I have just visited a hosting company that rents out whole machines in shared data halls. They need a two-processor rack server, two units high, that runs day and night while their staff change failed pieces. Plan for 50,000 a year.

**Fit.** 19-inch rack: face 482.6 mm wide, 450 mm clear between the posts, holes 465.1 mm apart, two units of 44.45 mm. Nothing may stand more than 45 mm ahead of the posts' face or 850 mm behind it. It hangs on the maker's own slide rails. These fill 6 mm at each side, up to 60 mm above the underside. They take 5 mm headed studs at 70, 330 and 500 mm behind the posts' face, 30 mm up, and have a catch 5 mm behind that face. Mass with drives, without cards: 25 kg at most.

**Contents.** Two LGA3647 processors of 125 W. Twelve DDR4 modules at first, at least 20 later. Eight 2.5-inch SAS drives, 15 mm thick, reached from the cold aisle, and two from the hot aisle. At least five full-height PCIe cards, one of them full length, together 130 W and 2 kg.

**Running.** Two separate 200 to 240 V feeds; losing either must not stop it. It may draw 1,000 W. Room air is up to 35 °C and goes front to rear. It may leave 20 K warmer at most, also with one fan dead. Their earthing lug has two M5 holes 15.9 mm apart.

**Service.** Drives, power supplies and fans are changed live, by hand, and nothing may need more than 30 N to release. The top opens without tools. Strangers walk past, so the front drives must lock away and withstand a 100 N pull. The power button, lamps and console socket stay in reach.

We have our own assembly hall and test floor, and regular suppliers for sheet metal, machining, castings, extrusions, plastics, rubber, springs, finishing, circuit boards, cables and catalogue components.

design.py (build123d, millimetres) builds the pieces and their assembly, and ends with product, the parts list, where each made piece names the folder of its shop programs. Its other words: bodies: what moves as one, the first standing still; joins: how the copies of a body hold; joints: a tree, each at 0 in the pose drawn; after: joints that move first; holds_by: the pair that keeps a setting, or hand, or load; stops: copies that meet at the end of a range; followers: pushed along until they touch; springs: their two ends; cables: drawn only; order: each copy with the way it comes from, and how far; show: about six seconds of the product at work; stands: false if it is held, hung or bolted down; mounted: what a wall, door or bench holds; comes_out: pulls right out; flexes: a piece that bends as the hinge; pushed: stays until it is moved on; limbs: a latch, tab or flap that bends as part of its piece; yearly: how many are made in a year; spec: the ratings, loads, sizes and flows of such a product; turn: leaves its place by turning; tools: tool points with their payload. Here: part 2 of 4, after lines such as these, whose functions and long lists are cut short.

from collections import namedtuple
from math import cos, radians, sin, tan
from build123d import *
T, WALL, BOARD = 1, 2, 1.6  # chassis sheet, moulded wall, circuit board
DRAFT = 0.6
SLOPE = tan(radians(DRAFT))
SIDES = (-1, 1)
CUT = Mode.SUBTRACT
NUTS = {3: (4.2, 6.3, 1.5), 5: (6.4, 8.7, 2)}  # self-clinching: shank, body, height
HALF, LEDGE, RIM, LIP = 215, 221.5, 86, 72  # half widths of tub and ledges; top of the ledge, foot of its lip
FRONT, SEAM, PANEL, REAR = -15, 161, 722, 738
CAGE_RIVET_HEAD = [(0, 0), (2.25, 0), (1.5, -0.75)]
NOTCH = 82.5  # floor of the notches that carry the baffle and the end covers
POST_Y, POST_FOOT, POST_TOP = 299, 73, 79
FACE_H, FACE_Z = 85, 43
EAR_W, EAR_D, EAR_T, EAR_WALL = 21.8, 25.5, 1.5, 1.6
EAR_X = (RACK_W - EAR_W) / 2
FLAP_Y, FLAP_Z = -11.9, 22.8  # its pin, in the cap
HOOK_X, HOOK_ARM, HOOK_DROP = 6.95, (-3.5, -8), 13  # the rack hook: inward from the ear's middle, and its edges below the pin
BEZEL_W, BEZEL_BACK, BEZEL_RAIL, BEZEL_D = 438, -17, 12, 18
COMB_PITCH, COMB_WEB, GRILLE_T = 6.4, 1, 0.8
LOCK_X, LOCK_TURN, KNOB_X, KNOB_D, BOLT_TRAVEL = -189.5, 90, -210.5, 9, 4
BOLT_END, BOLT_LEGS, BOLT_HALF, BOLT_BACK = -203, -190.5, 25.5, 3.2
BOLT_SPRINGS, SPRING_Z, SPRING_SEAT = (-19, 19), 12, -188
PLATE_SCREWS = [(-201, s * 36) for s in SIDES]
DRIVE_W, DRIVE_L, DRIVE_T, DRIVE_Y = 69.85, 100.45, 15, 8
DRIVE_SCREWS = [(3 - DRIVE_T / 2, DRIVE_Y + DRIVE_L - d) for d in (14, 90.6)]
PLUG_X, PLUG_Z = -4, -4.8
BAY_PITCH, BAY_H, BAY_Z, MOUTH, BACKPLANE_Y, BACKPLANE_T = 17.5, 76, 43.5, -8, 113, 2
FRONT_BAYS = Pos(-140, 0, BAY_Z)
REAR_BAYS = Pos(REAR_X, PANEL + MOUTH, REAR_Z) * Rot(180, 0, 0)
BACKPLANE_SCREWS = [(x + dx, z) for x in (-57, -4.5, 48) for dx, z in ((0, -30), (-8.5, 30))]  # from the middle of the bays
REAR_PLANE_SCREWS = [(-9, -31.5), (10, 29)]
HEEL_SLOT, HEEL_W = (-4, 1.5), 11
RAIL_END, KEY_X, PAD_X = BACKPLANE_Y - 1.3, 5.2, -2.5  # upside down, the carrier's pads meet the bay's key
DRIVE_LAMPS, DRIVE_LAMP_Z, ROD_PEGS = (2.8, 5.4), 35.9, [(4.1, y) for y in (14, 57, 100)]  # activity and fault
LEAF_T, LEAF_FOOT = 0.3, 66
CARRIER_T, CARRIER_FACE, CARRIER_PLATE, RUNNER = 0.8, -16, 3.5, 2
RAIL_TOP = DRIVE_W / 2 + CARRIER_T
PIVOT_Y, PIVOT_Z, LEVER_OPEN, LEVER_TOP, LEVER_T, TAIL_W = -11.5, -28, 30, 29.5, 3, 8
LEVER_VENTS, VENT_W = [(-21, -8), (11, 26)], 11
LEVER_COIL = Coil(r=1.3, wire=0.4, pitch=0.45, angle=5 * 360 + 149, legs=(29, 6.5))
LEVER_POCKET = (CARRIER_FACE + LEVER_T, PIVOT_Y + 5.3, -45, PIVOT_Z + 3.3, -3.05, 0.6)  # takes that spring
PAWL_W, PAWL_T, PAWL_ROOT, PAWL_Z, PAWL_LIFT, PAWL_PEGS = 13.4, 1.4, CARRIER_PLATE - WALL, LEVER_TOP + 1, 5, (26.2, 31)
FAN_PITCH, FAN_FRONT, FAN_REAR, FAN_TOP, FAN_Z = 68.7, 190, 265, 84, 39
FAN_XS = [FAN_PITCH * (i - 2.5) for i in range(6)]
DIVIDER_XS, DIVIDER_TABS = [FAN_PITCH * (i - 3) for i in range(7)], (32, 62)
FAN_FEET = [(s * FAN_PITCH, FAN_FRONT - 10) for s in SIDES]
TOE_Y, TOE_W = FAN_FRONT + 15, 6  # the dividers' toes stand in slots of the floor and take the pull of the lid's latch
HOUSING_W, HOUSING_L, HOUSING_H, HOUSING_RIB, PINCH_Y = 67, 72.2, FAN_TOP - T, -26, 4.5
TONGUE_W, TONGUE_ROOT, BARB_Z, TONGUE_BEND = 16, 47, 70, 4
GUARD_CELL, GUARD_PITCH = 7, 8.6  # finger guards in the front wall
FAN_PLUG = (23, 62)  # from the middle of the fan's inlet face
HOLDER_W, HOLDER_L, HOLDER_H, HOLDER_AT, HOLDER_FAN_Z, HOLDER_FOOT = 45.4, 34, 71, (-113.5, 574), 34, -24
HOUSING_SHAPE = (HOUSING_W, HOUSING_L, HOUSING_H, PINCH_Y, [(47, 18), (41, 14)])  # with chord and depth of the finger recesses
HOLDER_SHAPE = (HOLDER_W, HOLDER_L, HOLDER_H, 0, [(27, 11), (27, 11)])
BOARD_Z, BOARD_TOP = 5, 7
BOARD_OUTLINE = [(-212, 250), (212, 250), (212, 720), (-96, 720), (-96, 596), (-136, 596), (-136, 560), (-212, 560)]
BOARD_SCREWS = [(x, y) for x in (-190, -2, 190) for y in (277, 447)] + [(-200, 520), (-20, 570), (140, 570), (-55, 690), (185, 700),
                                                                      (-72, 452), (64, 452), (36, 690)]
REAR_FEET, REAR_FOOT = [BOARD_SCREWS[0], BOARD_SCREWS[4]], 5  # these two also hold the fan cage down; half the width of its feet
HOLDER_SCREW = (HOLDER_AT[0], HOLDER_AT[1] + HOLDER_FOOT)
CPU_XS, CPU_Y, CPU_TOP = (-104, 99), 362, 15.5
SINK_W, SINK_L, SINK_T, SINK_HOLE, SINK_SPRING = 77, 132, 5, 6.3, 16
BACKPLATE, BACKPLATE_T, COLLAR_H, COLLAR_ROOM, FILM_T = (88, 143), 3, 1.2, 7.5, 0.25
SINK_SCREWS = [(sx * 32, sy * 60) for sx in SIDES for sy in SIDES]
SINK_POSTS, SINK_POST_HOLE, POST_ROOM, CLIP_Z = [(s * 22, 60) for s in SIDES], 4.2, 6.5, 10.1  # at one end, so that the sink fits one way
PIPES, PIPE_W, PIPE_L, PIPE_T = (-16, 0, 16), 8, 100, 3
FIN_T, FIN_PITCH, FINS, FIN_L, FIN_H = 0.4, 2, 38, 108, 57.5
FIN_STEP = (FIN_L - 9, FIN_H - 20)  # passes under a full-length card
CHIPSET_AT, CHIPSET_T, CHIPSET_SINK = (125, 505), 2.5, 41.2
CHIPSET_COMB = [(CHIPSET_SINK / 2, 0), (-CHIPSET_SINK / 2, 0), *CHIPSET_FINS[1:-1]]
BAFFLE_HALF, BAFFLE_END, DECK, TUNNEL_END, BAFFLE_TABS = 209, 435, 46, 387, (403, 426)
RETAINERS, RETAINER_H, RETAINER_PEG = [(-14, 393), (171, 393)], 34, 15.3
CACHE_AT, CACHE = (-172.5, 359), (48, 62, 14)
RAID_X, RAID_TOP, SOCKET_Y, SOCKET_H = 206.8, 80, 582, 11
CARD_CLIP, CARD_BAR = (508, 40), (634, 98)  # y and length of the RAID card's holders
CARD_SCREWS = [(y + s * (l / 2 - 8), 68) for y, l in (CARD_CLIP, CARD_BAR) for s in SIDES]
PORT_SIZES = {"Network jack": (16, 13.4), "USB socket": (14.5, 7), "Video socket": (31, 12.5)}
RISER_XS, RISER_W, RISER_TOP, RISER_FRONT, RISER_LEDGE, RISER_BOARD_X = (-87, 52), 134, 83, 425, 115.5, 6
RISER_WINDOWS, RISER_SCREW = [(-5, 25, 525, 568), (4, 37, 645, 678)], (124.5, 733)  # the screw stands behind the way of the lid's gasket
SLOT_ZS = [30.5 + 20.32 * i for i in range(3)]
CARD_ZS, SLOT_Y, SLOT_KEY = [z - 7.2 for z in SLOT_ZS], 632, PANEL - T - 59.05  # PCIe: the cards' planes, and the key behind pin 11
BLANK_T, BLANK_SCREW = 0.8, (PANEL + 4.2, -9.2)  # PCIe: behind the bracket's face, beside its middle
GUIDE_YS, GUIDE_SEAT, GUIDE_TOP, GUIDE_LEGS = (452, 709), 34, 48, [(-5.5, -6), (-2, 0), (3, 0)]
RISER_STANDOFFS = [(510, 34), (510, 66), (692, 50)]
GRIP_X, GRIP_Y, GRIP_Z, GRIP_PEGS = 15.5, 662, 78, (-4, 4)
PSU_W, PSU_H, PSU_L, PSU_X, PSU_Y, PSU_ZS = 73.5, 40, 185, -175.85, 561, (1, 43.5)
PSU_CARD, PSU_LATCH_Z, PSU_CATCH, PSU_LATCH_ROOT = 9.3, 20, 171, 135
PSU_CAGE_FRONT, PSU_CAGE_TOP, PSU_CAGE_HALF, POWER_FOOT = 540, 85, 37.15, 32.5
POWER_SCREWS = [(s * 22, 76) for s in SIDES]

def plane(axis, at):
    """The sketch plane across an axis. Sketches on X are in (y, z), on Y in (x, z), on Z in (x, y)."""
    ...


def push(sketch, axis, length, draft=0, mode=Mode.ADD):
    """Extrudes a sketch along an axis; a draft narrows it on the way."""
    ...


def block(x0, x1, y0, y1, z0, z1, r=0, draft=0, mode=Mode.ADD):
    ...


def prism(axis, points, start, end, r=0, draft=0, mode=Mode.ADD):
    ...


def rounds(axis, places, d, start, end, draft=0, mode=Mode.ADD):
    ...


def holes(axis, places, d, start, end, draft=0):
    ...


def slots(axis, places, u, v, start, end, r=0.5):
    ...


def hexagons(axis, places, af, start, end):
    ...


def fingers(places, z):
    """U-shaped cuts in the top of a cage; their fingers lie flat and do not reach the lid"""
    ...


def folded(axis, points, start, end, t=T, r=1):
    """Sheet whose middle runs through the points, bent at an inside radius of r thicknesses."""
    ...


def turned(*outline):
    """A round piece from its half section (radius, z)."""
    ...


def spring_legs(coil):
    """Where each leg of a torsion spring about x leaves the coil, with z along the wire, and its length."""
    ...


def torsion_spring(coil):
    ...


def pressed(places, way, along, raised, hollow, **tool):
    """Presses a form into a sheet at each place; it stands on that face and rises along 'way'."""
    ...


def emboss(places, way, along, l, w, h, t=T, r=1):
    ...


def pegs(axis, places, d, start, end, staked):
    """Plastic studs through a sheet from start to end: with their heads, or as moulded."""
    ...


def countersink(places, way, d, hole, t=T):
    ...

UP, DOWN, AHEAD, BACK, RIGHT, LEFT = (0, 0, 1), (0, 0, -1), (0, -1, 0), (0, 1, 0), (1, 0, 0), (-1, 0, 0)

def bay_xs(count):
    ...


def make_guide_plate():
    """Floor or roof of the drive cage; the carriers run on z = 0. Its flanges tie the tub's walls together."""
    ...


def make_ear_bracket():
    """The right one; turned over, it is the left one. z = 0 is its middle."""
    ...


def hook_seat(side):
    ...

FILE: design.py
def make_bolt_plate():
    with BuildPart() as plate:
        block(3.5 - BEZEL_W / 2, BOLT_LEGS + BOLT_TRAVEL, -39.5, 39.5, 0, T, 2)
        block(-BEZEL_W, 4 + BOLT_TRAVEL - BEZEL_W / 2, -5.5, 5.5, 0, T, 0.5, mode=CUT)
        holes("Z", PLATE_SCREWS, 2.4, 0, T)
    return plate.part


def make_lock_barrel():
    """Tubular cam lock; z = 0 is the bezel's face."""
    with BuildPart() as barrel:
        rounds("Z", [(0, 0)], 12, 0, -10)
        block(-5.25, 5.25, -7, 7, -10, 0, mode=Mode.INTERSECT)
        add(turned((0, 0), (8, 0), (8, 0.5), (7.2, 1.2), (0, 1.2)))
        holes("Z", [(0, 0)], 8.1, -10, 2)
    return barrel.part

def make_lock_plug():
    with BuildPart() as plug:
        add(turned((0, -10.2), (4, -10.2), (4, 1), (3.6, 1), (3.6, -4), (2.3, -4), (2.3, 1), (0, 1)))
        block(-0.6, 0.6, -2.5, -1.3, -4, 1, mode=CUT)
    return plug.part


def make_lock_cam():
    with BuildPart() as cam:
        rounds("Z", [(0, 0)], 5, -12.2, -14)
        with BuildSketch(plane("Z", -12.2)):
            Circle(4.8)
            with Locations(((BOLT_END + 0.2 - LOCK_X) / 2, 0)):
                SlotOverall(LOCK_X - BOLT_END - 0.2, 7)
        extrude(amount=2)
    return cam.part


def make_lock_nut():
    with BuildPart() as nut:
        with BuildSketch(plane("Z", -WALL)):
            RegularPolygon(7, 6, major_radius=False, rotation=30)
            Circle(6, mode=CUT)
        extrude(amount=-2.5)
    return nut.part


def make_bolt_spring():
    length = SPRING_SEAT - BOLT_END
    return turned((1.75, 0), (2.25, 0), (2.25, length + 0.05), (1.75, length + 0.05))


# ---------------------------------------------------------------- drive carriers

def make_carrier():
    """Built in its bay, with x = z = 0 in the middle."""
    t, rail, plate, cheek = CARRIER_T, (DRIVE_W + CARRIER_T) / 2, CARRIER_PLATE + CARRIER_T / 2, DRIVE_T / 2 + 0.2 + CARRIER_T / 2
    swing = radians(LEVER_OPEN)
    stop = PIVOT_Z + (CARRIER_PLATE + t - PIVOT_Y) * tan(swing) - 1 / cos(swing)  # the lever's tail ends here
    with BuildPart() as carrier:
        folded("X", [(RAIL_END, -rail), (plate, -rail), (plate, rail), (RAIL_END, rail)], -DRIVE_T / 2, DRIVE_T / 2, t)
        for s in SIDES:  # narrow at the bends, with a lead-in that runs ahead of the drive
            prism("Z", [(s * (cheek - 1.5 * t), 0), (s * (cheek - 1.5 * t), 7), (s * 9, 10), (s * 9, 0)], -BAY_H, BAY_H, mode=CUT)
            prism("Z", [(s * 5.5, RAIL_END), (s * DRIVE_T / 2, RAIL_END), (s * DRIVE_T / 2, DRIVE_Y + DRIVE_L)], -BAY_H, BAY_H, mode=CUT)
        emboss([(0, 56, -RAIL_TOP)], DOWN, BACK, 52, 4, RUNNER, t)
        emboss([(PAD_X, y, RAIL_TOP) for y in (28, 82)], UP, BACK, 8, 4, RUNNER, t)
        countersink([(x, y, DRIVE_W / 2) for x, y in ROD_PEGS], DOWN, 3.1, 2, t)
        for y, top in ((PIVOT_Y - 3.5, PIVOT_Z + 4.5), (plate - 7, 32.5)):  # the lever's cheeks, and flanges that stiffen the plate
            folded("Z", [(-cheek, y), (-cheek, plate), (cheek, plate), (cheek, y)], PIVOT_Z - 4.5, top, t)
        holes("X", [(PIVOT_Y, PIVOT_Z)], 2.15, -BAY_PITCH, BAY_PITCH)
        holes("Z", DRIVE_SCREWS, 3.2, -BAY_H, BAY_H)
        block(-TAIL_W / 2 - 0.3, TAIL_W / 2 + 0.3, 0, 6, PIVOT_Z - 4, stop, mode=CUT)
        holes("Y", [(0, z) for z in PAWL_PEGS], 2.35, 0, 6)
        hexagons("Y", [(3.8 * i, 4.4 * k + 2.2 * abs(i)) for i in (-1, 0, 1) for k in range(-4 + (i == 0), 5 + (i == 0))], 3.2, 0, 6)
    return carrier.part


def make_carrier_lever():
    """Built with x toward the rear and y up, in the places that it has in its bay. The heel draws the drive home by 5, the toe pushes it out as far."""
    face, back, heel, vent = CARRIER_FACE, CARRIER_FACE + LEVER_T, HEEL_SLOT[0] + 0.2, LEVER_VENTS[1]
    toe = [(MOUTH + u, z) for u, z in ((-4, -37), (-4, -40), (-2.6, -41.8), (-0.9, -41.8), (-0.2, -39.5), (-0.2, PIVOT_Z - 3.4))]
    outline = [(face, -37), *toe, (heel, PIVOT_Z - 3.4), (heel, -37), (heel + 3.2, -37), (heel + 3.2, PIVOT_Z + 1),
               (PIVOT_Y + 3.5, PIVOT_Z + 1), (PIVOT_Y, PIVOT_Z + 3.2), (back, PIVOT_Z + 3.2), (back, vent[1]), (PIVOT_Y, vent[1]), (PIVOT_Y, LEVER_TOP),
               (face + 1.5, LEVER_TOP), (face + 1.5, vent[1] - 0.5), (face, vent[1] - 3.5), (face, -2), (face + 1, -3), (face + 1, -7), (face, -7.5)]
    tail = [(heel + 2, PIVOT_Z - 6), (PIVOT_Y + 14.5, PIVOT_Z - 3.5), (PIVOT_Y + 18, PIVOT_Z - 3), (PIVOT_Y + 18, PIVOT_Z - 1), (heel + 2, PIVOT_Z - 1)]
    with BuildPart() as lever:
        for s in SIDES:
            prism("Z", outline, 0, s * DRIVE_T / 2, draft=DRAFT)
            prism("Z", [(heel, -36), (heel, -39), (heel + 0.2, -42), (heel + 1.4, -42), (heel + 3.2, -38), (heel + 3.2, -36)], 0, s * HEEL_W / 2, draft=DRAFT)
            holes("Z", [(PIVOT_Y - 0.6, PIVOT_Z - 6)], 3.2, s * DRIVE_T / 2, 0, DRAFT)
            block(back - 1, face + 8, PIVOT_Z, vent[1] + 0.5, s * VENT_W / 2, s * DRIVE_T / 2)  # side ribs
            prism("Z", tail, 0, s * TAIL_W / 2, draft=DRAFT)  # the open stop
            prism("Z", [(back - 1, vent[0] - 2.8), (CARRIER_PLATE, vent[0] - 2.4), (CARRIER_PLATE, vent[0] - 0.4), (back - 1, vent[0])], 0, s * 3)  # the shut stop
        for z0, z1 in LEVER_VENTS:
            slots("X", [((z0 + z1) / 2, 0)], z1 - z0, VENT_W, face, back, 1)
        block(*LEVER_POCKET, mode=CUT)
        holes("Z", [(PIVOT_Y, PIVOT_Z)], 1.95, -DRIVE_T, DRIVE_T)
    return lever.part


def make_lever_spring():
    """Throws the lever open: the long leg lies in a vent hole of the carrier, the short one behind the lever's face."""
    return torsion_spring(LEVER_COIL)


def make_carrier_latch(staked=True):
    """Built like the lever. The pawl's barb lies before the lever's tip; pushed up by its nose, it lets go and meets the hood."""
    face, low, high, hood = CARRIER_FACE, PAWL_Z - PAWL_T / 2, PAWL_Z + PAWL_T / 2, PAWL_Z + PAWL_T / 2 + 1.7
    pawl = [(PAWL_ROOT, high), (face - 2.5, high), (face - 2.5, low + 0.2), (face + 0.4, LEVER_TOP - 0.9), (face + 1, LEVER_TOP - 0.9), (face + 1, low), (PAWL_ROOT, low)]
    top = [(x, hood + z) for x, z in ((CARRIER_PLATE, 2.2), (-5, 2.2), (-5, 4.6), (-7, 4.6), (-7, 2.2), (face + 2, 2.2), (face + 2, 4.6), (face, 4.6), (face, 0), (PAWL_ROOT, 0))]
    with BuildPart() as latch:
        for s in SIDES:
            prism("Z", [*top, *pawl, (PAWL_ROOT, 24), (CARRIER_PLATE, 24)], 0, s * PAWL_W / 2, draft=DRAFT)
        block(face - 1, CARRIER_PLATE + 1, hood + 2, hood + 6, PAWL_W / 2, DRIVE_LAMPS[0] - 1.1, draft=DRAFT, mode=CUT)  # the light pipe passes here
        pegs("X", [(z, 0) for z in PAWL_PEGS], 2.2, CARRIER_PLATE - 0.1, CARRIER_PLATE + CARRIER_T, staked)
    return latch.part


def make_carrier_leaf():
    """Presses the carrier onto its runner against vibration, and earths it to the cage; z = 0 is the upper rail."""
    foot, crest = LEAF_T / 2, BAY_H / 2 - RAIL_TOP - LEAF_T / 2
    with BuildPart() as leaf:
        folded("X", [(LEAF_FOOT + 8, foot), (LEAF_FOOT, foot), (LEAF_FOOT - 14, crest), (LEAF_FOOT - 19, crest - 1)], PAD_X - 3, PAD_X + 3, LEAF_T, 4)
    return leaf.part


def make_drive_light_pipe(staked=True):
    """Two rods lead the backplane's lamps to the carrier's face; z = 0 is the upper rail."""
    peg = [(0.95, -0.25), (1.5, -CARRIER_T), (0, -CARRIER_T)] if staked else [(0.95, -1.18), (0, -1.18)]
    with BuildPart() as pipe:
        for x in DRIVE_LAMPS:
            block(x - 0.8, x + 0.8, CARRIER_FACE, BACKPLANE_Y - 2.5, 0, 1.5)
        for x, y in ROD_PEGS:
            block(*DRIVE_LAMPS, y - 1.5, y + 1.5, 0, 1.5)
            add(Pos(x, y, 0) * turned((0, 0), (0.95, 0), *peg))
    return pipe.part


def make_drive():
    end = DRIVE_Y + DRIVE_L
    with BuildPart() as drive:
        block(-DRIVE_T / 2, DRIVE_T / 2, DRIVE_Y, end, -DRIVE_W / 2, DRIVE_W / 2)
        block(PLUG_X - 2.9, PLUG_X + 2.9, end - 5, end, PLUG_Z - 22.4, PLUG_Z + 22.4, mode=CUT)
        block(PLUG_X - 0.6, PLUG_X + 0.6, end - 5, end - 1, PLUG_Z - 18, PLUG_Z + 18)
        holes("X", [(y, s * 61.72 / 2) for _, y in DRIVE_SCREWS for s in SIDES], 2.5, -DRIVE_T / 2, 5 - DRIVE_T / 2)
        for s in SIDES:
            holes("Z", DRIVE_SCREWS, 3, s * DRIVE_W / 2, s * (DRIVE_W / 2 - 4.5))
    return drive.part


def make_drive_socket():
    """SAS receptacle, standing on its backplane."""
    height = BACKPLANE_Y - DRIVE_Y - DRIVE_L + 5
    with BuildPart() as socket:
        block(-2.6, 2.6, -22, 22, 0, height)
        chamfer(socket.edges().group_by(Axis.Z)[-1], 1)
        block(-0.9, 0.9, -18.4, 18.4, height - 4.5, height, mode=CUT)
    return socket.part


def backplane(count, screws):
    with BuildPart() as board:
        block(-count * BAY_PITCH / 2 - 1, count * BAY_PITCH / 2 + 1, -37.4, 37.4, 0, BACKPLANE_T, 1)
        slots("Z", [(x + PLUG_X + BAY_PITCH / 2, -2) for x in bay_xs(count)[:-1]], 9, 42, 0, BACKPLANE_T, 3)
        holes("Z", screws, 3.7, 0, BACKPLANE_T)
    return board.part


def make_backplane():
    return backplane(8, BACKPLANE_SCREWS)


def make_rear_backplane():
    return backplane(2, REAR_PLANE_SCREWS)

# ---------------------------------------------------------------- fans

def fan_wall_cuts(y):
    slots("Y", [(x, z) for x in DIVIDER_XS for z in DIVIDER_TABS], T + 0.2, 10.2, y, y + T, 0.1)
    for s in SIDES:  # room for the cables
        block(s * (DIVIDER_XS[-1] + T / 2), s * HALF, y, y + T, 0, 24, mode=CUT)


def make_fan_cage_front():
    half = DIVIDER_XS[-1] + 3
    with BuildPart() as wall:
        block(-half, half, FAN_FRONT, FAN_FRONT + T, T, FAN_TOP)
        for x, y in FAN_FEET:
            block(x - 8.5, x + 8.5, FAN_FRONT, FAN_FRONT + T, T, BOARD_Z + 3.5, mode=CUT)
            folded("X", [(FAN_FRONT + T / 2, BOARD_Z + 5), (FAN_FRONT + T / 2, BOARD_Z + T / 2), (y - 6, BOARD_Z + T / 2)], x - 7, x + 7)
        holes("Z", FAN_FEET, 3.4, 0, BOARD_TOP)
        fan_wall_cuts(FAN_FRONT)
        guard = [(GUARD_PITCH * i * cos(radians(30)), GUARD_PITCH * (k - 3 + abs(i) / 2)) for i in range(-3, 4) for k in range(7 - abs(i))]
        hexagons("Y", [(x + u, FAN_Z + v) for x in FAN_XS for u, v in guard], GUARD_CELL, FAN_FRONT, FAN_FRONT + T)
    return wall.part


def make_fan_cage_rear():
    half, shelf = DIVIDER_XS[-1] + 3, POST_FOOT - T / 2
    with BuildPart() as wall:
        block(-half, half, FAN_REAR - T, FAN_REAR, BOARD_TOP + 0.5, FAN_TOP)
        for x, y in REAR_FEET:  # these keep the lid's latch from tipping the cage
            block(x - REAR_FOOT - 1.5, x + REAR_FOOT + 1.5, FAN_REAR - T, FAN_REAR, BOARD_TOP, BOARD_TOP + 2.5, mode=CUT)
            folded("X", [(FAN_REAR - T / 2, BOARD_TOP + 4), (FAN_REAR - T / 2, BOARD_TOP + T / 2), (y + REAR_FOOT, BOARD_TOP + T / 2)], x - REAR_FOOT, x + REAR_FOOT)
        holes("Z", REAR_FEET, 3.6, BOARD_TOP, BOARD_TOP + T)
        block(-29, 29, FAN_REAR - T, FAN_REAR, POST_FOOT - 2.5, FAN_TOP, mode=CUT)
        folded("X", [(FAN_REAR - T / 2, POST_FOOT - 5), (FAN_REAR - T / 2, shelf), (FAN_REAR + 9, shelf)], -27.5, 27.5)
        prism("Z", [(-12, FAN_REAR + 5), (12, FAN_REAR + 5), (12, POST_Y + 2), (0, POST_Y + 7), (-12, POST_Y + 2)], POST_FOOT - T, POST_FOOT, 2)
        holes("Z", [(0, POST_Y)], 4, POST_FOOT - T, POST_FOOT)
        holes("Z", [(s * 22, FAN_REAR + 5) for s in SIDES], 2.5, POST_FOOT - T, POST_FOOT)
        fan_wall_cuts(FAN_REAR - T)
        holes("Y", [(x, FAN_Z) for x in FAN_XS], 59, FAN_REAR - T, FAN_REAR)
    return wall.part


def make_post_gusset():  # stands under the latch post's bracket, in line with the middle divider
    top, foot = POST_FOOT - T, DIVIDER_TABS[1] - 10
    with BuildPart() as gusset:
        prism("Z", [(FAN_REAR, foot), (FAN_REAR + 5, foot), (POST_Y - 3, top - 5), (POST_Y - 3, top), (FAN_REAR + 1.5, top), (FAN_REAR, top - 1.5)], 0, T)
    return gusset.part


FAN_Y = (FAN_FRONT + FAN_REAR) / 2
STEP_Y = BOARD_OUTLINE[0][1] - 1.5  # dividers and housings step over the motherboard here


def make_fan_divider():
    with BuildPart() as divider:
        with BuildSketch():
            Polygon((FAN_FRONT + T, T), (STEP_Y, T), (STEP_Y, BOARD_TOP + 1), (FAN_REAR - T, BOARD_TOP + 1), (FAN_REAR - T, FAN_TOP), (FAN_FRONT + T, FAN_TOP), align=None)
            with Locations([(FAN_Y, z) for z in DIVIDER_TABS]):
                Rectangle(FAN_REAR - FAN_FRONT, 10)
            with Locations((TOE_Y, T)):
                Rectangle(TOE_W, 2 * T)
        extrude(amount=T)
        slots("Z", [(FAN_Y + PINCH_Y, T + BARB_Z - 2.5)], TONGUE_W + 2, 6, 0, T)
    return divider.part


def pinch_circle(w, chord, depth):
    r = (chord**2 / 4 + depth**2) / (2 * depth)
    return w / 2 + r - depth, r


def pinches(w, h, y, arcs, grow=0):
    """The two finger recesses, each given by its chord and depth."""
    for s, arc in zip(SIDES, arcs):
        x, r = pinch_circle(w, *arc)
        holes("Z", [(s * x, y)], 2 * (r + grow), h, h - 10 - grow, 2)


def fan_seat(l, z):
    """Where a fan lies against the drafted front wall of its housing."""
    return Pos(0, WALL - l / 2 + SLOPE * z, z) * Rot(-DRAFT, 0, 0)


def fan_screws(size):
    return [(s * pitch / 2, -s * pitch / 2) for s in SIDES for pitch in [{60: 50, 40: 32}[size]]]


def fan_hollow(w, l, h, pinch_y, arcs):
    with BuildPart() as hollow:
        block(WALL - w / 2, w / 2 - WALL, WALL - l / 2, l / 2 + 2, 0, h - WALL, draft=DRAFT)
        pinches(w, h, pinch_y, arcs, WALL)
    return hollow.part


def fan_box(w, l, h, pinch_y, arcs, size, fan_z):
    with BuildPart() as box:
        block(-w / 2, w / 2, -l / 2, l / 2, 0, h, draft=DRAFT)
        pinches(w, h, pinch_y, arcs)
        holes("Y", [(0, fan_z)], size - 4.5, -l, 4 - l / 2)
        with BuildSketch(plane("Y", 0.7 - l / 2)) as guard, Locations((0, fan_z)):  # finger guard
            Circle(0.3 * size)
            Circle(0.3 * size - WALL, mode=CUT)
            Rectangle(size - 2, WALL)
            Rectangle(WALL, size - 2)
        push(guard, "Y", 3)
        add(fan_hollow(w, l, h, pinch_y, arcs), mode=CUT)
        for x, z in fan_screws(size):
            add(Pos(x, SLOPE * (fan_z + z) - l / 2, fan_z + z) * Rot(90, 0, 0) * turned((0, 1), (3.6, 1), (3.6, 0.05), (2.15, -1.4), (2.15, -3), (0, -3)), mode=CUT)
    return box.part


def make_fan_housing():
    """The tongue carries the floor of the left recess and a pad inboard of the finger, so that a pinch draws its barb in."""
    y0, y1, (x, r) = PINCH_Y - TONGUE_W / 2, PINCH_Y + TONGUE_W / 2, pinch_circle(HOUSING_W, *HOUSING_SHAPE[-1][0])
    out, floor, root, barb = lambda z: SLOPE * z - HOUSING_W / 2, HOUSING_H - 10, TONGUE_ROOT - 1, -(FAN_PITCH + T) / 2
    with BuildPart() as pad:
        rounds("Z", [(-x, PINCH_Y)], 2 * r - 5.6, floor - WALL, HOUSING_H - 0.5, 1)
        holes("Z", [(-x, PINCH_Y)], 2 * r - 9.4, HOUSING_H, floor, 1)
        block(out(floor), 0, y0, y1, 0, HOUSING_H, mode=Mode.INTERSECT)
    with BuildPart() as room:
        rounds("Z", [(-x, PINCH_Y)], 2 * r - 0.8, TONGUE_ROOT, HOUSING_H)
        block(-HOUSING_W, 0, y0 - 2, y1 + 2, 0, HOUSING_H, mode=Mode.INTERSECT)
    with BuildPart() as housing:
        add(fan_box(*HOUSING_SHAPE, 60, FAN_Z - T))
        block(-HOUSING_W, HOUSING_W, STEP_Y - FAN_Y, HOUSING_L, 0, BOARD_TOP, draft=DRAFT, mode=CUT)
        add(room.part, mode=CUT)
        for s in SIDES:  # straight ribs keep it upright in its pocket
            block(s * (HOUSING_W / 2 - 1.5), s * HOUSING_W / 2, HOUSING_RIB - 1, HOUSING_RIB + 1, 0, HOUSING_H - 3)
        prism("Y", [(out(root), root), (out(root) + WALL, root), (out(floor) + WALL, floor), (out(floor), floor), (out(BARB_Z), BARB_Z),
                    (barb, BARB_Z), (barb, BARB_Z - 0.6), (out(BARB_Z - 5), BARB_Z - 5)], y0, y1)  # tongue and barb
        add(pad.part)
    return housing.part


def make_rear_fan_holder():
    with BuildPart() as holder:
        add(fan_box(*HOLDER_SHAPE, 40, HOLDER_FAN_Z))
        block(-6, 6, HOLDER_FOOT - 5, 1 - HOLDER_L / 2, 0, WALL)  # foot and its ribs
        for s in SIDES:
            block(s * 4.2, s * 6, HOLDER_FOOT - 5, 1 - HOLDER_L / 2, 0, 10, draft=DRAFT)
        add(fan_hollow(*HOLDER_SHAPE), mode=CUT)
        holes("Z", [(0, HOLDER_FOOT)], 3.4, 0, WALL)
    return holder.part


def make_end_cover():
    """Closes the way beside the fan cage, above the cables; z = 0 lies in the tub's notch, x = 0 on the last divider."""
    width, half, gap = LEDGE - DIVIDER_XS[-1], (FAN_REAR - FAN_FRONT) / 2 - T - 0.3, HALF - T - DIVIDER_XS[-1]
    with BuildPart() as cover:
        block(0.8, width, -half, half, 0, WALL, 1)
        for i in range(-5, 6):
            block(2, width - 3, 6 * i - 0.6, 6 * i + 0.6, WALL, RIM - NOTCH - 0.2)
        for y in (-25, 25):
            block(0.8, gap - 0.2, y - 1.2, y + 1.2, 0, -52, draft=DRAFT)
    return cover.part


def fan_frame(size, depth):
    pitch = 2 * fan_screws(size)[1][0]
    with BuildPart() as frame:
        with BuildSketch(plane("Y", 4), plane("Y", depth)):
            RectangleRounded(size, size, 3)
        extrude(amount=4)
        rounds("Y", [(0, 0)], size - 0.4, 0, depth)
        holes("Y", [(0, 0)], size - 3, 0, depth)
        holes("Y", [(sx * pitch / 2, sz * pitch / 2) for sx in SIDES for sz in SIDES], 3.4, 0, depth)
        rounds("Y", [(0, 0)], size / 2, depth / 2 + 0.5, depth)  # motor
        rounds("Y", [(0, 0)], 3, 3, depth)
        block(1 - size / 2, size / 2 - 1, depth - 4, depth, -1, 1)
        block(-1, 1, depth - 4, depth, 1 - size / 2, size / 2 - 1)
    return frame.part


def fan_rotor(size, depth):
    with BuildPart() as rotor:
        for k in range(5):
            with Locations(Pos(0, depth / 4 + 0.5, 0) * Rot(0, 72 * k, 0) * Pos(0.35 * size, 0, 0) * Rot(50, 0, 0)):
                Box(0.36 * size, 0.42 * size, 1)
        rounds("Y", [(0, 0)], size - 4.5, 1, depth / 2, mode=Mode.INTERSECT)
        rounds("Y", [(0, 0)], size / 2, 1, depth / 2)
        holes("Y", [(0, 0)], 3.1, 2.9, depth)
    return rotor.part


def make_fan_plug():
    x, y = FAN_PLUG
    with BuildPart() as plug:
        block(x - 4, x + 4, y - 2.5, y + 2.5, -28, -22)
        chamfer(plug.edges().group_by(Axis.Z)[0], 1)
        block(x - 5, x + 6, 56, y + 3.5, -22, -14)
    return plug.part


def socket(w, l, h, slot_w, slot_l, depth, lead=0.8):
    """A board connector with a funnel at its mouth."""
    with BuildPart() as body:
        block(-w / 2, w / 2, -l / 2, l / 2, 0, h)
        block(-slot_w / 2, slot_w / 2, -slot_l / 2, slot_l / 2, h - depth, h, mode=CUT)
        chamfer(body.faces().sort_by(Axis.Z)[-1].inner_wires()[0].edges(), lead)
    return body.part


# ---------------------------------------------------------------- motherboard, processors, baffle

def make_motherboard():
    with BuildPart() as board:
        prism("Z", BOARD_OUTLINE, 0, BOARD_TOP - BOARD_Z, 2)
        holes("Z", [*BOARD_SCREWS, HOLDER_SCREW], 3.5, 0, 3)
        holes("Z", [(x + u, y + v) for x in RISER_XS for y in GUIDE_YS for u, v in GUIDE_LEGS], 2.5, 0, 3)
        for places, d in ((SINK_SCREWS, COLLAR_ROOM), (SINK_POSTS, POST_ROOM)):
            holes("Z", [(cx + x, CPU_Y + y) for cx in CPU_XS for x, y in places], d, 0, 3)
    return board.part


def make_processor_socket():
    with BuildPart() as body:
        block(-31, 31, -41, 41, 0, 6, 2)
        block(-28.4, 28.4, -38.15, 38.15, 4, 6, mode=CUT)
    return body.part


def make_processor():
    with BuildPart() as chip:
        block(-28.25, 28.25, -38, 38, 4, 5.5)
        block(-25, 25, -35, 35, 5.5, CPU_TOP - BOARD_TOP, 3)
    return chip.part


def make_backplate():  # under the board
    t = BACKPLATE_T
    with BuildPart() as plate:
        with BuildSketch():
            RectangleRounded(*BACKPLATE, 5)
        extrude(amount=t)
        holes("Z", SINK_POSTS, 4, 0, t)
        pressed([(x, y, t) for x, y in SINK_SCREWS], UP, None, turned((0, 0), (2 + t / 2, 0), (2 + t / 2, COLLAR_H), (0, COLLAR_H)),
                turned((0, -t), (2, -t), (2, COLLAR_H), (0, COLLAR_H)), form="extrude", tap=4, h=COLLAR_H)
    return plate.part


def make_insulator():  # keeps the backplate off the board's vias
    with BuildPart() as film:
        with BuildSketch():
            RectangleRounded(BACKPLATE[0] + 2, BACKPLATE[1] + 2, 6)
        extrude(amount=FILM_T)
        holes("Z", SINK_SCREWS, COLLAR_ROOM, 0, FILM_T)
        holes("Z", SINK_POSTS, POST_ROOM, 0, FILM_T)
    return film.part


def make_sink_base():
    with BuildPart() as base:
        block(-SINK_W / 2, SINK_W / 2, -SINK_L / 2, SINK_L / 2, 0, SINK_T)
        with BuildSketch(plane("Z", SINK_T)), Locations([(x, 0) for x in PIPES]):
            SlotOverall(PIPE_L, PIPE_W, rotation=90)
        extrude(amount=-PIPE_T, mode=CUT)
        holes("Z", SINK_SCREWS, SINK_HOLE, 0, SINK_T)
        holes("Z", SINK_POSTS, SINK_POST_HOLE, 0, SINK_T)
    return base.part


def make_heat_pipe():
    with BuildPart() as pipe:
        with BuildSketch():
            SlotOverall(PIPE_L - 0.15, PIPE_W - 0.15, rotation=90)
        extrude(amount=PIPE_T)
    return pipe.part


def make_sink_fins():
    """Zipped plates in x and y, stacked along z; their flanges close top and bottom."""
    with BuildPart() as fins:
        block(0, FIN_L, 0, FIN_H, 0, (FINS - 1) * FIN_PITCH + FIN_T)
        with BuildSketch(Plane.YZ), Locations([(FIN_H / 2, (i + 0.5) * FIN_PITCH + FIN_T / 2) for i in range(FINS - 1)]):
            Rectangle(FIN_H - 2 * FIN_T, FIN_PITCH - FIN_T)
        extrude(amount=FIN_L, mode=CUT)
        block(FIN_STEP[0], FIN_L, FIN_STEP[1], FIN_H, 0, SINK_W, mode=CUT)
    return fins.part


COLLAR_TOP = BOARD_Z - FILM_T + COLLAR_H
SHOULDER = CPU_TOP + SINK_T + SINK_SPRING - COLLAR_TOP


def make_sink_screw():
    groove = [(r, CLIP_Z - COLLAR_TOP + z) for r, z in ((3, 0), (2.5, 0), (2.5, 0.75), (3, 0.75))]  # its clip keeps it in the sink
    with BuildPart() as screw:
        add(turned((0, -4.2), (2, -4.2), (2, 0), (3, 0), *groove, (3, SHOULDER), (5.5, SHOULDER), (5.5, SHOULDER + 4), (0, SHOULDER + 4)))
        hexagons("Z", [(0, 0)], 4, SHOULDER + 1, SHOULDER + 4)
    return screw.part


def make_sink_clip():
    with BuildPart() as clip:
        add(turned((2.5, 0), (5.5, 0), (5.5, 0.7), (2.5, 0.7)))
        block(0, 6, -2.05, 2.05, 0, 1, mode=CUT)
    return clip.part


def make_sink_spring():
    return turned((3.3, 0), (5.3, 0), (5.3, SINK_SPRING), (3.3, SINK_SPRING))


def make_chipset():
    with BuildPart() as chip:
        block(-17, 17, -14, 14, 0, CHIPSET_T)
    return chip.part


def make_chipset_sink():
    with BuildPart() as sink:
        prism("Y", CHIPSET_COMB, -CHIPSET_SINK / 2, CHIPSET_SINK / 2)
    return sink.part


def make_memory_slot():
    with BuildPart() as slot:
        block(-3.2, 3.2, -71, 71, 0, 19)
        block(-4, 4, -63, 63, 6, 19, mode=CUT)
        block(-0.7, 0.7, -66.8, 66.8, 2.4, 19, mode=CUT)
        for s in SIDES:  # the ejectors' noses
            block(-0.7, 0.7, s * 66.1, s * 66.8, 16.5, 18)
    return slot.part


def make_memory():
    """DIMM, 133.35 x 31.25."""
    with BuildPart() as module:
        block(-0.7, 0.7, -133.35 / 2, 133.35 / 2, 0, 31.25)
        block(-1.8, 1.8, -62, 62, 6, 29)
        for s in SIDES:
            block(-1, 1, s * 64.6, s * 67, 14, 17, mode=CUT)
    return module.part


def baffle_body(inset):
    """The baffle's outside, or its hollow one wall further in: a ramp down to the memory, tunnels for the sinks, a well for the lid's latch."""
    x, y0, y1, top, deck = BAFFLE_HALF - inset, FAN_REAR + 0.5 - 3 * inset, BAFFLE_END + 3 * inset, FAN_TOP - inset, DECK - inset
    with BuildPart() as body:
        prism("X", [(y0, BOARD_TOP), (y0, top), (288 - inset / 2, top), (322 - inset / 2, deck), (y1, deck), (y1, BOARD_TOP)], -x, x)
        for cx in CPU_XS:
            block(cx - 42.5 + inset, cx + 42.5 - inset, y0 + 5, TUNNEL_END + 3 * inset, BOARD_TOP, top - 2, draft=DRAFT)
        for s in SIDES:
            block(s * (198 + inset), s * (x + 5), y0 + 5, BAFFLE_END - inset, BOARD_TOP, top, draft=DRAFT)
        block(-x, x, y0, y1, BOARD_TOP, RIM, draft=DRAFT, mode=Mode.INTERSECT)
        block(-31 - inset, 31 + inset, 0, 315, RIM, POST_FOOT - T - inset, draft=DRAFT, mode=CUT)
    return body.part


def make_air_baffle():
    (x, y), (_, l, h) = CACHE_AT, CACHE
    with BuildPart() as baffle:
        add(baffle_body(0))
        add(baffle_body(WALL), mode=CUT)
        block(-28.5, 28.5, FAN_FRONT, FAN_REAR + 10, RIM, DECK, draft=DRAFT, mode=CUT)  # passes the latch post's bracket
        block(-13, 13, FAN_REAR, POST_Y + 8.5, RIM, DECK, draft=DRAFT, mode=CUT)
        for cx in CPU_XS:
            block(cx - 40.1, cx + 40.1, TUNNEL_END - 5, CPU_Y + SINK_L / 2, DECK - WALL, DECK, mode=CUT)
        for s in SIDES:
            block(s * (BAFFLE_HALF - 2), s * LEDGE, BAFFLE_TABS[0] + 0.3, BAFFLE_TABS[1] - 0.3, NOTCH, FAN_TOP)
            hook = [(0.3, -1), (0.1, h + 0.3), (-0.7, h + 0.3), (-0.7, h + 0.8), (0.8, h + 2.5), (1.6, h + 2.5), (2.1, -1)]
            block(x - 6, x + 6, y + s * (l / 2 - 2.5), y + s * (l / 2 + 0.3), DECK - WALL, DECK, mode=CUT)
            prism("X", [(y + s * (l / 2 + u), DECK + v) for u, v in hook], x - 5, x + 5)  # holds the cache capacitor
        for x, y in RETAINERS:  # a collar before each retainer
            block(x - 26, x + 26, y - 37, y - 12.5, DECK, DECK + 8, 2, DRAFT)
            block(x - 24.5, x + 24.5, y - 35.5, y, DECK + 8, DECK, 1, DRAFT, CUT)
            holes("Z", [(x, y), (x + RETAINER_PEG, y)], 3.2, DECK - WALL, DECK)
    return baffle.part


def make_card_retainer():
    """The end of a full-length card in the top slot rests on its ledge; built top down."""
    ledge = DECK + RETAINER_H - CARD_ZS[-1] + BOARD / 2
    with BuildPart() as retainer:
        block(-24, 24, -12, 12, 0, RETAINER_H, 1.5, DRAFT)
        for x in (-15.3, 0, 15.3):
            block(x - 6.8, x + 6.8, -10, 10, 0, RETAINER_H - WALL, 0.8, DRAFT, CUT)
        block(-10, 10, 11, 27, 0, 2.5, 4)
        block(-10, 10, 11, 16, 0, 2.5)
        block(-22, 2, -11, -20, ledge, ledge + WALL)
        rounds("Z", [(RETAINER_PEG, 0)], 3, RETAINER_H, RETAINER_H + WALL, DRAFT)  # keeps it from turning
        rounds("Z", [(0, 0)], 6, RETAINER_H - WALL, RETAINER_H - 10.5, DRAFT)
        holes("Z", [(0, 0)], 2.35, RETAINER_H, RETAINER_H - 8.5, DRAFT)
    return retainer.part


def make_cache():
    w, l, h = CACHE
    with BuildPart() as pack:
        block(-w / 2, w / 2, -l / 2, l / 2, 0, h)
        fillet(pack.edges().filter_by(Axis.Y), 4)
    return pack.part


def make_port(name):
    """A shielded rear port on the motherboard; y = 0 is the rear panel's inside."""
    w, h = PORT_SIZES[name]
    with BuildPart() as port:
        block(-w / 2, w / 2, -20, 1.5, 0, h)
        if name == "Network jack":  # RJ45, 11.9 x 6.8
            block(-5.95, 5.95, -9.5, 1.5, 1.8, 8.6, mode=CUT)
            block(-3.15, 3.15, -9.5, 1.5, 8.6, 10.2, mode=CUT)
            block(-2.03, 2.03, -9.5, 1.5, 10.2, 11.8, mode=CUT)
            block(-3.15, 3.15, -9.5, -0.9, 10.2, 11.8, mode=CUT)
        elif name == "USB socket":  # type A, 12.5 x 5.1
            block(-6.25, 6.25, -7.5, 1.5, 0.95, 6.05, mode=CUT)
            block(-5.5, 5.5, -7.5, 1, 3.6, 5.4)
        else:  # VGA, DE-15
            prism("Y", [(-7, 2.3), (7, 2.3), (8.3, 10.2), (-8.3, 10.2)], 1.5, 7.5, 2)
            holes("Y", [(s * 12.5, h / 2) for s in SIDES], 2.8, 1.5, -4)
    return port.part


def make_raid_card():
    """Built with x toward the rear and y up; its fingers stand in the socket."""
    with BuildPart() as card:
        block(488, 683, 18.5, RAID_TOP, -0.8, 0.8)
        block(SOCKET_Y - 42, SOCKET_Y + 42, BOARD_TOP + 3, 18.5, -0.8, 0.8)
        block(520, 630, 24, 74, -0.8, -5)
        for i in range(22):
            block(520 + 5.15 * i, 521.8 + 5.15 * i, 24, 74, -5, -15)
        block(490, 510, 50, 74, -0.8, -14)
    return card.part


CARD_BACK, JAW = HALF - T - RAID_X - 0.9, (-8, 8, RAID_TOP - 5, RAID_TOP + 0.1)

def card_holder(middle, length):
    """Screwed to the tub's wall at z = 0, it holds the RAID card down, and between its bosses and its jaw."""
    half, top, jaw = length / 2, RAID_TOP + 0.1 + WALL, CARD_BACK + BOARD + 0.2
    screws = [(y - middle, z) for y, z in CARD_SCREWS if abs(y - middle) < half]
    with BuildPart() as holder:
        block(-half, half, screws[0][1] - 5, top, 0, WALL)
        block(-half, half, top - WALL, top, 0, jaw + WALL, draft=DRAFT)
        block(*JAW[:3], top - 1, jaw, jaw + WALL)
        block(*JAW, 0, WALL, mode=CUT)
        rounds("Z", screws, 6, WALL, CARD_BACK, DRAFT)
        holes("Z", screws, 2.35, 0, CARD_BACK)
    return holder.part


def make_card_clip():
    return card_holder(*CARD_CLIP)


def make_card_bar():
    return card_holder(*CARD_BAR)


# ---------------------------------------------------------------- risers and supplies

def make_riser_cage():
    top, back, ledge = RISER_TOP - T / 2, PANEL - T / 2, RISER_LEDGE - T / 2
    with BuildPart() as cage:
        with BuildSketch(plane("Z", RISER_TOP)) as roof:
            Polygon((2, RISER_FRONT), (120, RISER_FRONT), (120, 472), (126, 472), (126, 553), (RISER_W, 553), (RISER_W, REAR), (117, REAR),
                    (117, PANEL), (2, PANEL), align=None)
            fillet([v for v in roof.vertices() if v.X == 120 and v.Y == RISER_FRONT], 14)
            with Locations((RISER_W + 9, GRIP_Y)):
                Circle(14, mode=CUT)
        extrude(amount=-T)
        folded("Y", [(5, top), (T / 2, top), (T / 2, 20)], RISER_FRONT + 15, PANEL - 3)
        folded("Z", [(T / 2, PANEL - 8), (T / 2, back), (ledge - 2 * T, back)], 21, top - 3)
        folded("Z", [(ledge - 5, back), (ledge, back), (ledge, PANEL + 13)], 24, 78)
        block(3, ledge - 3, PANEL - T, PANEL, top - 4, RISER_TOP - T - 0.2)
        block(RISER_LEDGE - T, RISER_LEDGE, PANEL + T, PANEL + 13, 17, 24)
        for z in SLOT_ZS:  # the brackets' toes pass through the corner
            block(0, 2.5, PANEL - 2 * T, PANEL, z - 5.4, z + 5.4, mode=CUT)
        for y in GUIDE_YS:  # these slits straddle the guides
            prism("X", [(y + s * u, z) for s in SIDES for u, z in ((2.5, 20), (0.65, 23), (0.65, GUIDE_SEAT))[::-s]], 0, T, mode=CUT)
        for window in RISER_WINDOWS:  # the rear one is closed at the side
            block(*window, 73, RISER_TOP, 3, mode=CUT)
        block(0, T, GRIP_Y - 12.5, GRIP_Y + 12.5, GRIP_Z - 24, GRIP_Z + 1.5, mode=CUT)
        folded("Y", [(T / 2, GRIP_Z + 2.5), (T / 2, GRIP_Z - T / 2), (GRIP_X + 8, GRIP_Z - T / 2)], GRIP_Y - 11, GRIP_Y + 11)
        holes("Z", [(GRIP_X + x, GRIP_Y) for x in GRIP_PEGS], 3, GRIP_Z - T, GRIP_Z)
        slots("Y", [(RISER_LEDGE - 58, z) for z in SLOT_ZS], 100, 12, PANEL - T, PANEL, 1)
        holes("X", RISER_STANDOFFS, 4.2, 0, T)
        fingers([(38 + 17 * i, 695) for i in range(6)] + [(x, 705) for x in (14, 51, 77, 116)], RISER_TOP)
        holes("Z", [(x, 706) for x in (26, 64, 103)] + [(8, 714)], 4, top - T, top + T)
        holes("Z", [(x, 706) for x in (38, 90)], 2.5, top - T, top + T)
        holes("Z", [RISER_SCREW], 3.4, top - T, top + T)
        slots("Z", [(11, 456)], 5, 14, top - T, top + T, 2.4)
        slots("Z", [(128.5, 711)], 5, 7, top - T, top + T)
        emboss([(62, RISER_FRONT + y, RISER_TOP - T) for y in (6, 13)], DOWN, RIGHT, 40, 2.4, 1)
        emboss([(119, 513, RISER_TOP - T)], DOWN, BACK, 72, 3, 1.5)
        holes("X", [(BLANK_SCREW[0], z + BLANK_SCREW[1]) for z in SLOT_ZS], NUTS[3][0], RISER_LEDGE - T, RISER_LEDGE)
    return cage.part


def make_riser_guide():
    """Soldered into the motherboard. It takes the cage's wall 28 before the seat, well ahead of the fingers, and carries the cage."""
    (x, y), *feet = GUIDE_LEGS
    with BuildPart() as guide:
        folded("Z", [(x, y - 2), (x, 0), (4.8, 0)], BOARD_TOP, GUIDE_TOP)
        prism("Y", [(T / 2 + s * u, z) for s in SIDES for u, z in ((2.5, GUIDE_TOP), (0.65, GUIDE_TOP - 3), (0.65, GUIDE_SEAT))[::-s]], -T, T, mode=CUT)
        block(x - T / 2, x + T / 2, y - 1, y + 1, BOARD_TOP, BOARD_Z - 1)
        for x, _ in feet:
            block(x - 1, x + 1, -T / 2, T / 2, BOARD_TOP, BOARD_Z - 1)
    return guide.part


def make_slot_blank():  # PCIe bracket, 120 x 18.42, vented
    t, face, tab, end = BLANK_T, PANEL - T - BLANK_T / 2, RISER_LEDGE + BLANK_T / 2, BLANK_SCREW[0] + 5.5
    with BuildPart() as blank:
        folded("Z", [(tab - 10, face), (tab, face), (tab, end)], -9.21, 6, t)
        block(tab - t / 2, tab + t / 2, PANEL + 0.5, end, -12.4, 6)
        block(tab - 112.3, tab - 3, face - t / 2, face + t / 2, -9.21, 9.21)
        block(tab + t / 2 - 120, tab - 100, face - t / 2, face + t / 2, -5.1, 5.1)
        slots("Y", [(RISER_LEDGE - 58 + 5.5 * (i - 8.5), z) for i in range(18) for z in (-2.9, 2.9)], 4.2, 4.5, face - t, face + t)
        holes("X", [BLANK_SCREW], 3.4, tab - t, tab + t)
    return blank.part


def make_expansion_slot():
    with BuildPart() as slot:
        add(socket(89, 9, SOCKET_H, 84.4, BOARD, 8))
        block(SLOT_KEY - SLOT_Y - 0.89, SLOT_KEY - SLOT_Y + 0.89, -2, 2, 0, SOCKET_H - 1)
    return slot.part


def make_riser_grip(staked=True):
    with BuildPart() as grip:
        block(-8.5, 8.5, -11.5, 11.5, 0, 2.8, 2.5, 5)
        pegs("Z", [(x, 0) for x in GRIP_PEGS], 2.85, 0, -T, staked)
    return grip.part


def edge_card(left, right, top, middle, half):
    """Outline of an upright board whose fingers stand in a socket on the motherboard."""
    foot, shoulder = BOARD_TOP + 3, BOARD_TOP + SOCKET_H + 0.5
    return [(left, shoulder), (middle - half, shoulder), (middle - half, foot), (middle + half, foot), (middle + half, shoulder),
            (right, shoulder), (right, top), (left, top)]


RISER_OUTLINE, POWER_OUTLINE = edge_card(500, 700, 74, SOCKET_Y, 42), edge_card(-35, 35, 82, 0, POWER_FOOT)


def make_riser_board():
    with BuildPart() as board:
        prism("Z", RISER_OUTLINE, 0, BOARD, 0.8)
        holes("Z", RISER_STANDOFFS, 3.5, 0, BOARD)
    return board.part


def make_power_board():
    with BuildPart() as board:
        prism("Z", POWER_OUTLINE, 0, BOARD, 0.8)
        holes("Z", POWER_SCREWS, 3.5, 0, BOARD)
    return board.part


def make_supply():  # y = 0 is its inner end
    x = PSU_W / 2
    with BuildPart() as supply:
        block(-x, x, 0, PSU_L, 0, PSU_H, 1)
        holes("Y", [(-15, PSU_H / 2)], 36, PSU_L, PSU_L - 3)  # fan guard
        rounds("Y", [(-15, PSU_H / 2)], 16, PSU_L, PSU_L - 3)
        block(6, 28.3, PSU_L - 21, PSU_L, 5, 35, mode=CUT)
        block(x - 5, x, PSU_LATCH_ROOT, PSU_L, PSU_LATCH_Z - 5, PSU_LATCH_Z + 5, mode=CUT)
    return supply.part


def make_supply_board():
    with BuildPart() as card:
        block(-31.8, 31.8, -11, 0, PSU_CARD - BOARD / 2, PSU_CARD + BOARD / 2)
    return card.part


def make_supply_inlet():
    """IEC C14: a recess of 24.25 x 16.3; the earth pin is 3 longer."""
    with BuildPart() as inlet:
        block(6, 28.3, PSU_L - 21, PSU_L, 5, 35)
        block(9, 25.3, PSU_L - 18, PSU_L, 7.9, 32.15, mode=CUT)
        for x, z, tip in ((15.1, 13, 6), (15.1, 27, 6), (19.1, 20, 3)):
            block(x - 2, x + 2, PSU_L - 18, PSU_L - tip, z - 1, z + 1)
    return inlet.part


def make_supply_handle():
    with BuildPart() as handle:
        block(-36, 5.5, PSU_L - 4, PSU_L + 14, PSU_H / 2 - 3, PSU_H / 2 + 3, 3)
        block(-33, 3, PSU_L - 4, PSU_L + 11, 0, PSU_H, mode=CUT)
        block(-PSU_W, PSU_W, 0, PSU_L, 0, PSU_H, mode=CUT)
    return handle.part


def make_supply_latch():
    x = PSU_W / 2
    with BuildPart() as latch:
        prism("Z", [(x - 0.6, PSU_LATCH_ROOT), (x, PSU_LATCH_ROOT), (x, PSU_CATCH - 6), (x + 1.6, PSU_CATCH - 0.5), (x + 1.6, PSU_CATCH), (x, PSU_CATCH),
                    (x, PSU_L + 16), (x - 2, PSU_L + 16), (x - 2, PSU_L + 4), (x - 0.6, PSU_L + 2)], PSU_LATCH_Z - 4, PSU_LATCH_Z + 4)
    return latch.part


def make_supply_socket():
    """Lies on the motherboard, its mouth toward the supply."""
    return Pos(0, -15, PSU_ZS[0] + PSU_CARD - BOARD_TOP) * Rot(-90, 0, 0) * socket(68, 2 * (PSU_ZS[0] + PSU_CARD - BOARD_TOP), 14, 64.4, 2, 10.5, 1.2)


def stud(d, length, head=0, t=T):
    """Self-clinching pin, with or without a head; its knurl of 4.1 sits in a hole of 4 in the sheet below z = 0."""
    top = [(head / 2, length - 1), (head / 2, length)] if head else [(d / 2 - 0.6, length)]
    return turned((0, -t), (2.05, -t), (2.05, 0), (d / 2, 0), (d / 2, length - 1), *top, (0, length))


def screw(d, length, head, height, sunk=False, point=0.35):
    """Cross-recessed screw; z = 0 is under its head, or the top of a countersunk one."""
    neck = [(d / 2, (d - head) / 2), (head / 2, 0), (0, 0)] if sunk else [(d / 2, 0), (head / 2, 0), (head / 2, height / 2), (0.29 * head, height), (0, height)]
    with BuildPart() as body:
        add(turned((0, -length), (d / 2 - point, -length), (d / 2, point - length), *neck))
        with BuildSketch(plane("Z", 0 if sunk else height)):
            Rectangle(head / 2, 0.6)
            Rectangle(0.6, head / 2)
        extrude(amount=-0.9, mode=CUT)
    return body.part


def pin(length, r=1):
    return turned((0, -length / 2), (r - 0.2, -length / 2), (r, 0.2 - length / 2), (r, length / 2 - 0.2), (r - 0.2, length / 2), (0, length / 2))


def standoff(length):
    return turned((1.5, 0), (2.1, 0), (2.1, length), (1.5, length))


def nut(d):
    shank, body, height = NUTS[d]
    return turned((d / 2, -0.9), (shank / 2, -0.9), (shank / 2, 0), (body / 2, 0), (body / 2, height), (d / 2, height))


def rivet(grip):
    return turned((0, 1.8), (1.6, 1.4), (2.6, 0), (1.5, 0), (1.5, -grip), (2.6, -grip), (1.6, -grip - 1.4), (0, -grip - 1.8))


def make_grommet():
    """Oblong: the cables' plugs pass it, and the cables cross it at a slant."""
    with BuildPart() as grommet:
        block(-13.5, 13.5, -6, 6, -1.2, 0, 4)
        block(-12, 12, -4.5, 4.5, 0, T, 3)
        block(-13.5, 13.5, -6, 6, T, T + 1.2, 4)
        slots("Z", [(0, 0)], 20, 5, -2, 3, 1.5)
    return grommet.part


def make_cage_rivet():
    return turned(*CAGE_RIVET_HEAD, (1.5, -2 * T), (2.4, -2 * T), (2, -2 * T - 0.8), (0, -2 * T - 0.8))


# ---------------------------------------------------------------- places

FACING = Rot(90, 0, 0)  # z forward, y up
SIDEWAYS = Location(Plane.YZ)  # z to the right, x toward the rear, y up
BEZEL = Pos(0, BEZEL_BACK, FACE_Z) * FACING
LOCK = BEZEL * Pos(LOCK_X, 0, BEZEL_D)
EARS = [Pos(s * EAR_X, -EAR_T, FACE_Z) * FACING for s in SIDES]
FLAPS = [ear * Pos(0, FLAP_Y, FLAP_Z) for ear in EARS]
BAYS = [group * Pos(x, 0, 0) for group, count in ((FRONT_BAYS, 8), (REAR_BAYS, 2)) for x in bay_xs(count)]
LEVER_SPRINGS = [bay * Pos(-spring_legs(LEVER_COIL)[0][0].position.X, PIVOT_Y, PIVOT_Z) * Rot(LEVER_COIL.angle, 0, 0) for bay in BAYS]
PLANES = [group * Pos(0, BACKPLANE_Y + BACKPLANE_T, 0) * FACING for group in (FRONT_BAYS, REAR_BAYS)]
PLANE_HEADERS = [(-32, 28), (14, 28)]  # power, data
REAR_HEADER = (6, -31)
HOUSINGS = [Pos(x, FAN_Y, T) for x in FAN_XS]
FANS = [place * fan_seat(HOUSING_L, FAN_Z - T) for place in HOUSINGS]
FAN_SOCKETS = [(fan * Pos(*FAN_PLUG, -25)).position for fan in FANS]
HOLDER = Pos(*HOLDER_AT, BOARD_TOP)
REAR_FAN = HOLDER * fan_seat(HOLDER_L, HOLDER_FAN_Z)
CPUS = [Pos(x, CPU_Y, 0) for x in CPU_XS]
RISERS = [Pos(x, 0, 0) for x in RISER_XS]
RISER_BOARDS = [riser * Pos(RISER_BOARD_X, 0, 0) * SIDEWAYS for riser in RISERS]
CARD_XS = [x + RISER_BOARD_X + BOARD / 2 for x in RISER_XS] + [RAID_X]
POWER = Location(Plane((PSU_X, PSU_CAGE_FRONT - BOARD, 0), LEFT, BACK))
SUPPLIES = [Pos(PSU_X, PSU_Y, z) for z in PSU_ZS]
RACK_HOOKS = [Pos(s * (EAR_X - HOOK_X) - T / 2, -EAR_T - FLAP_Z, FACE_Z + FLAP_Y) * SIDEWAYS for s in SIDES]
HOOK_SPRINGS = [ear * Pos(*hook_seat(s)) * Rot(180, 0, 0) for s, ear in zip(SIDES, EARS)]
GRILLE_BACK, BAY_WALL = BEZEL_RAIL - WALL - GRILLE_T, PSU_X + PSU_CAGE_HALF + T


def toward(point, way):
    return Location(Plane(point, z_dir=way))


if __name__ == "__main__":
    m3, m3_nut, latch = {n: screw(3, n, 5.6, 2.4) for n in (4, 5, 6, 8)}, nut(3), make_carrier_latch()
    small, fan_screw = screw(2.2, 6.5, 4.2, 1.8), screw(4, 7, 7, 0, True)
    card_socket, header = socket(9, 89, SOCKET_H, BOARD, 84.4, 8), socket(16, 7, 8, 13.5, 4.5, 6, 0.4)
    feed, leaf, rods = socket(18.7, 9, 10, 16, 6.6, 8, 0.4), make_carrier_leaf(), make_drive_light_pipe()
    guide, bracket, divider, end_cover = make_guide_plate(), make_ear_bracket(), make_fan_divider(), make_end_cover()
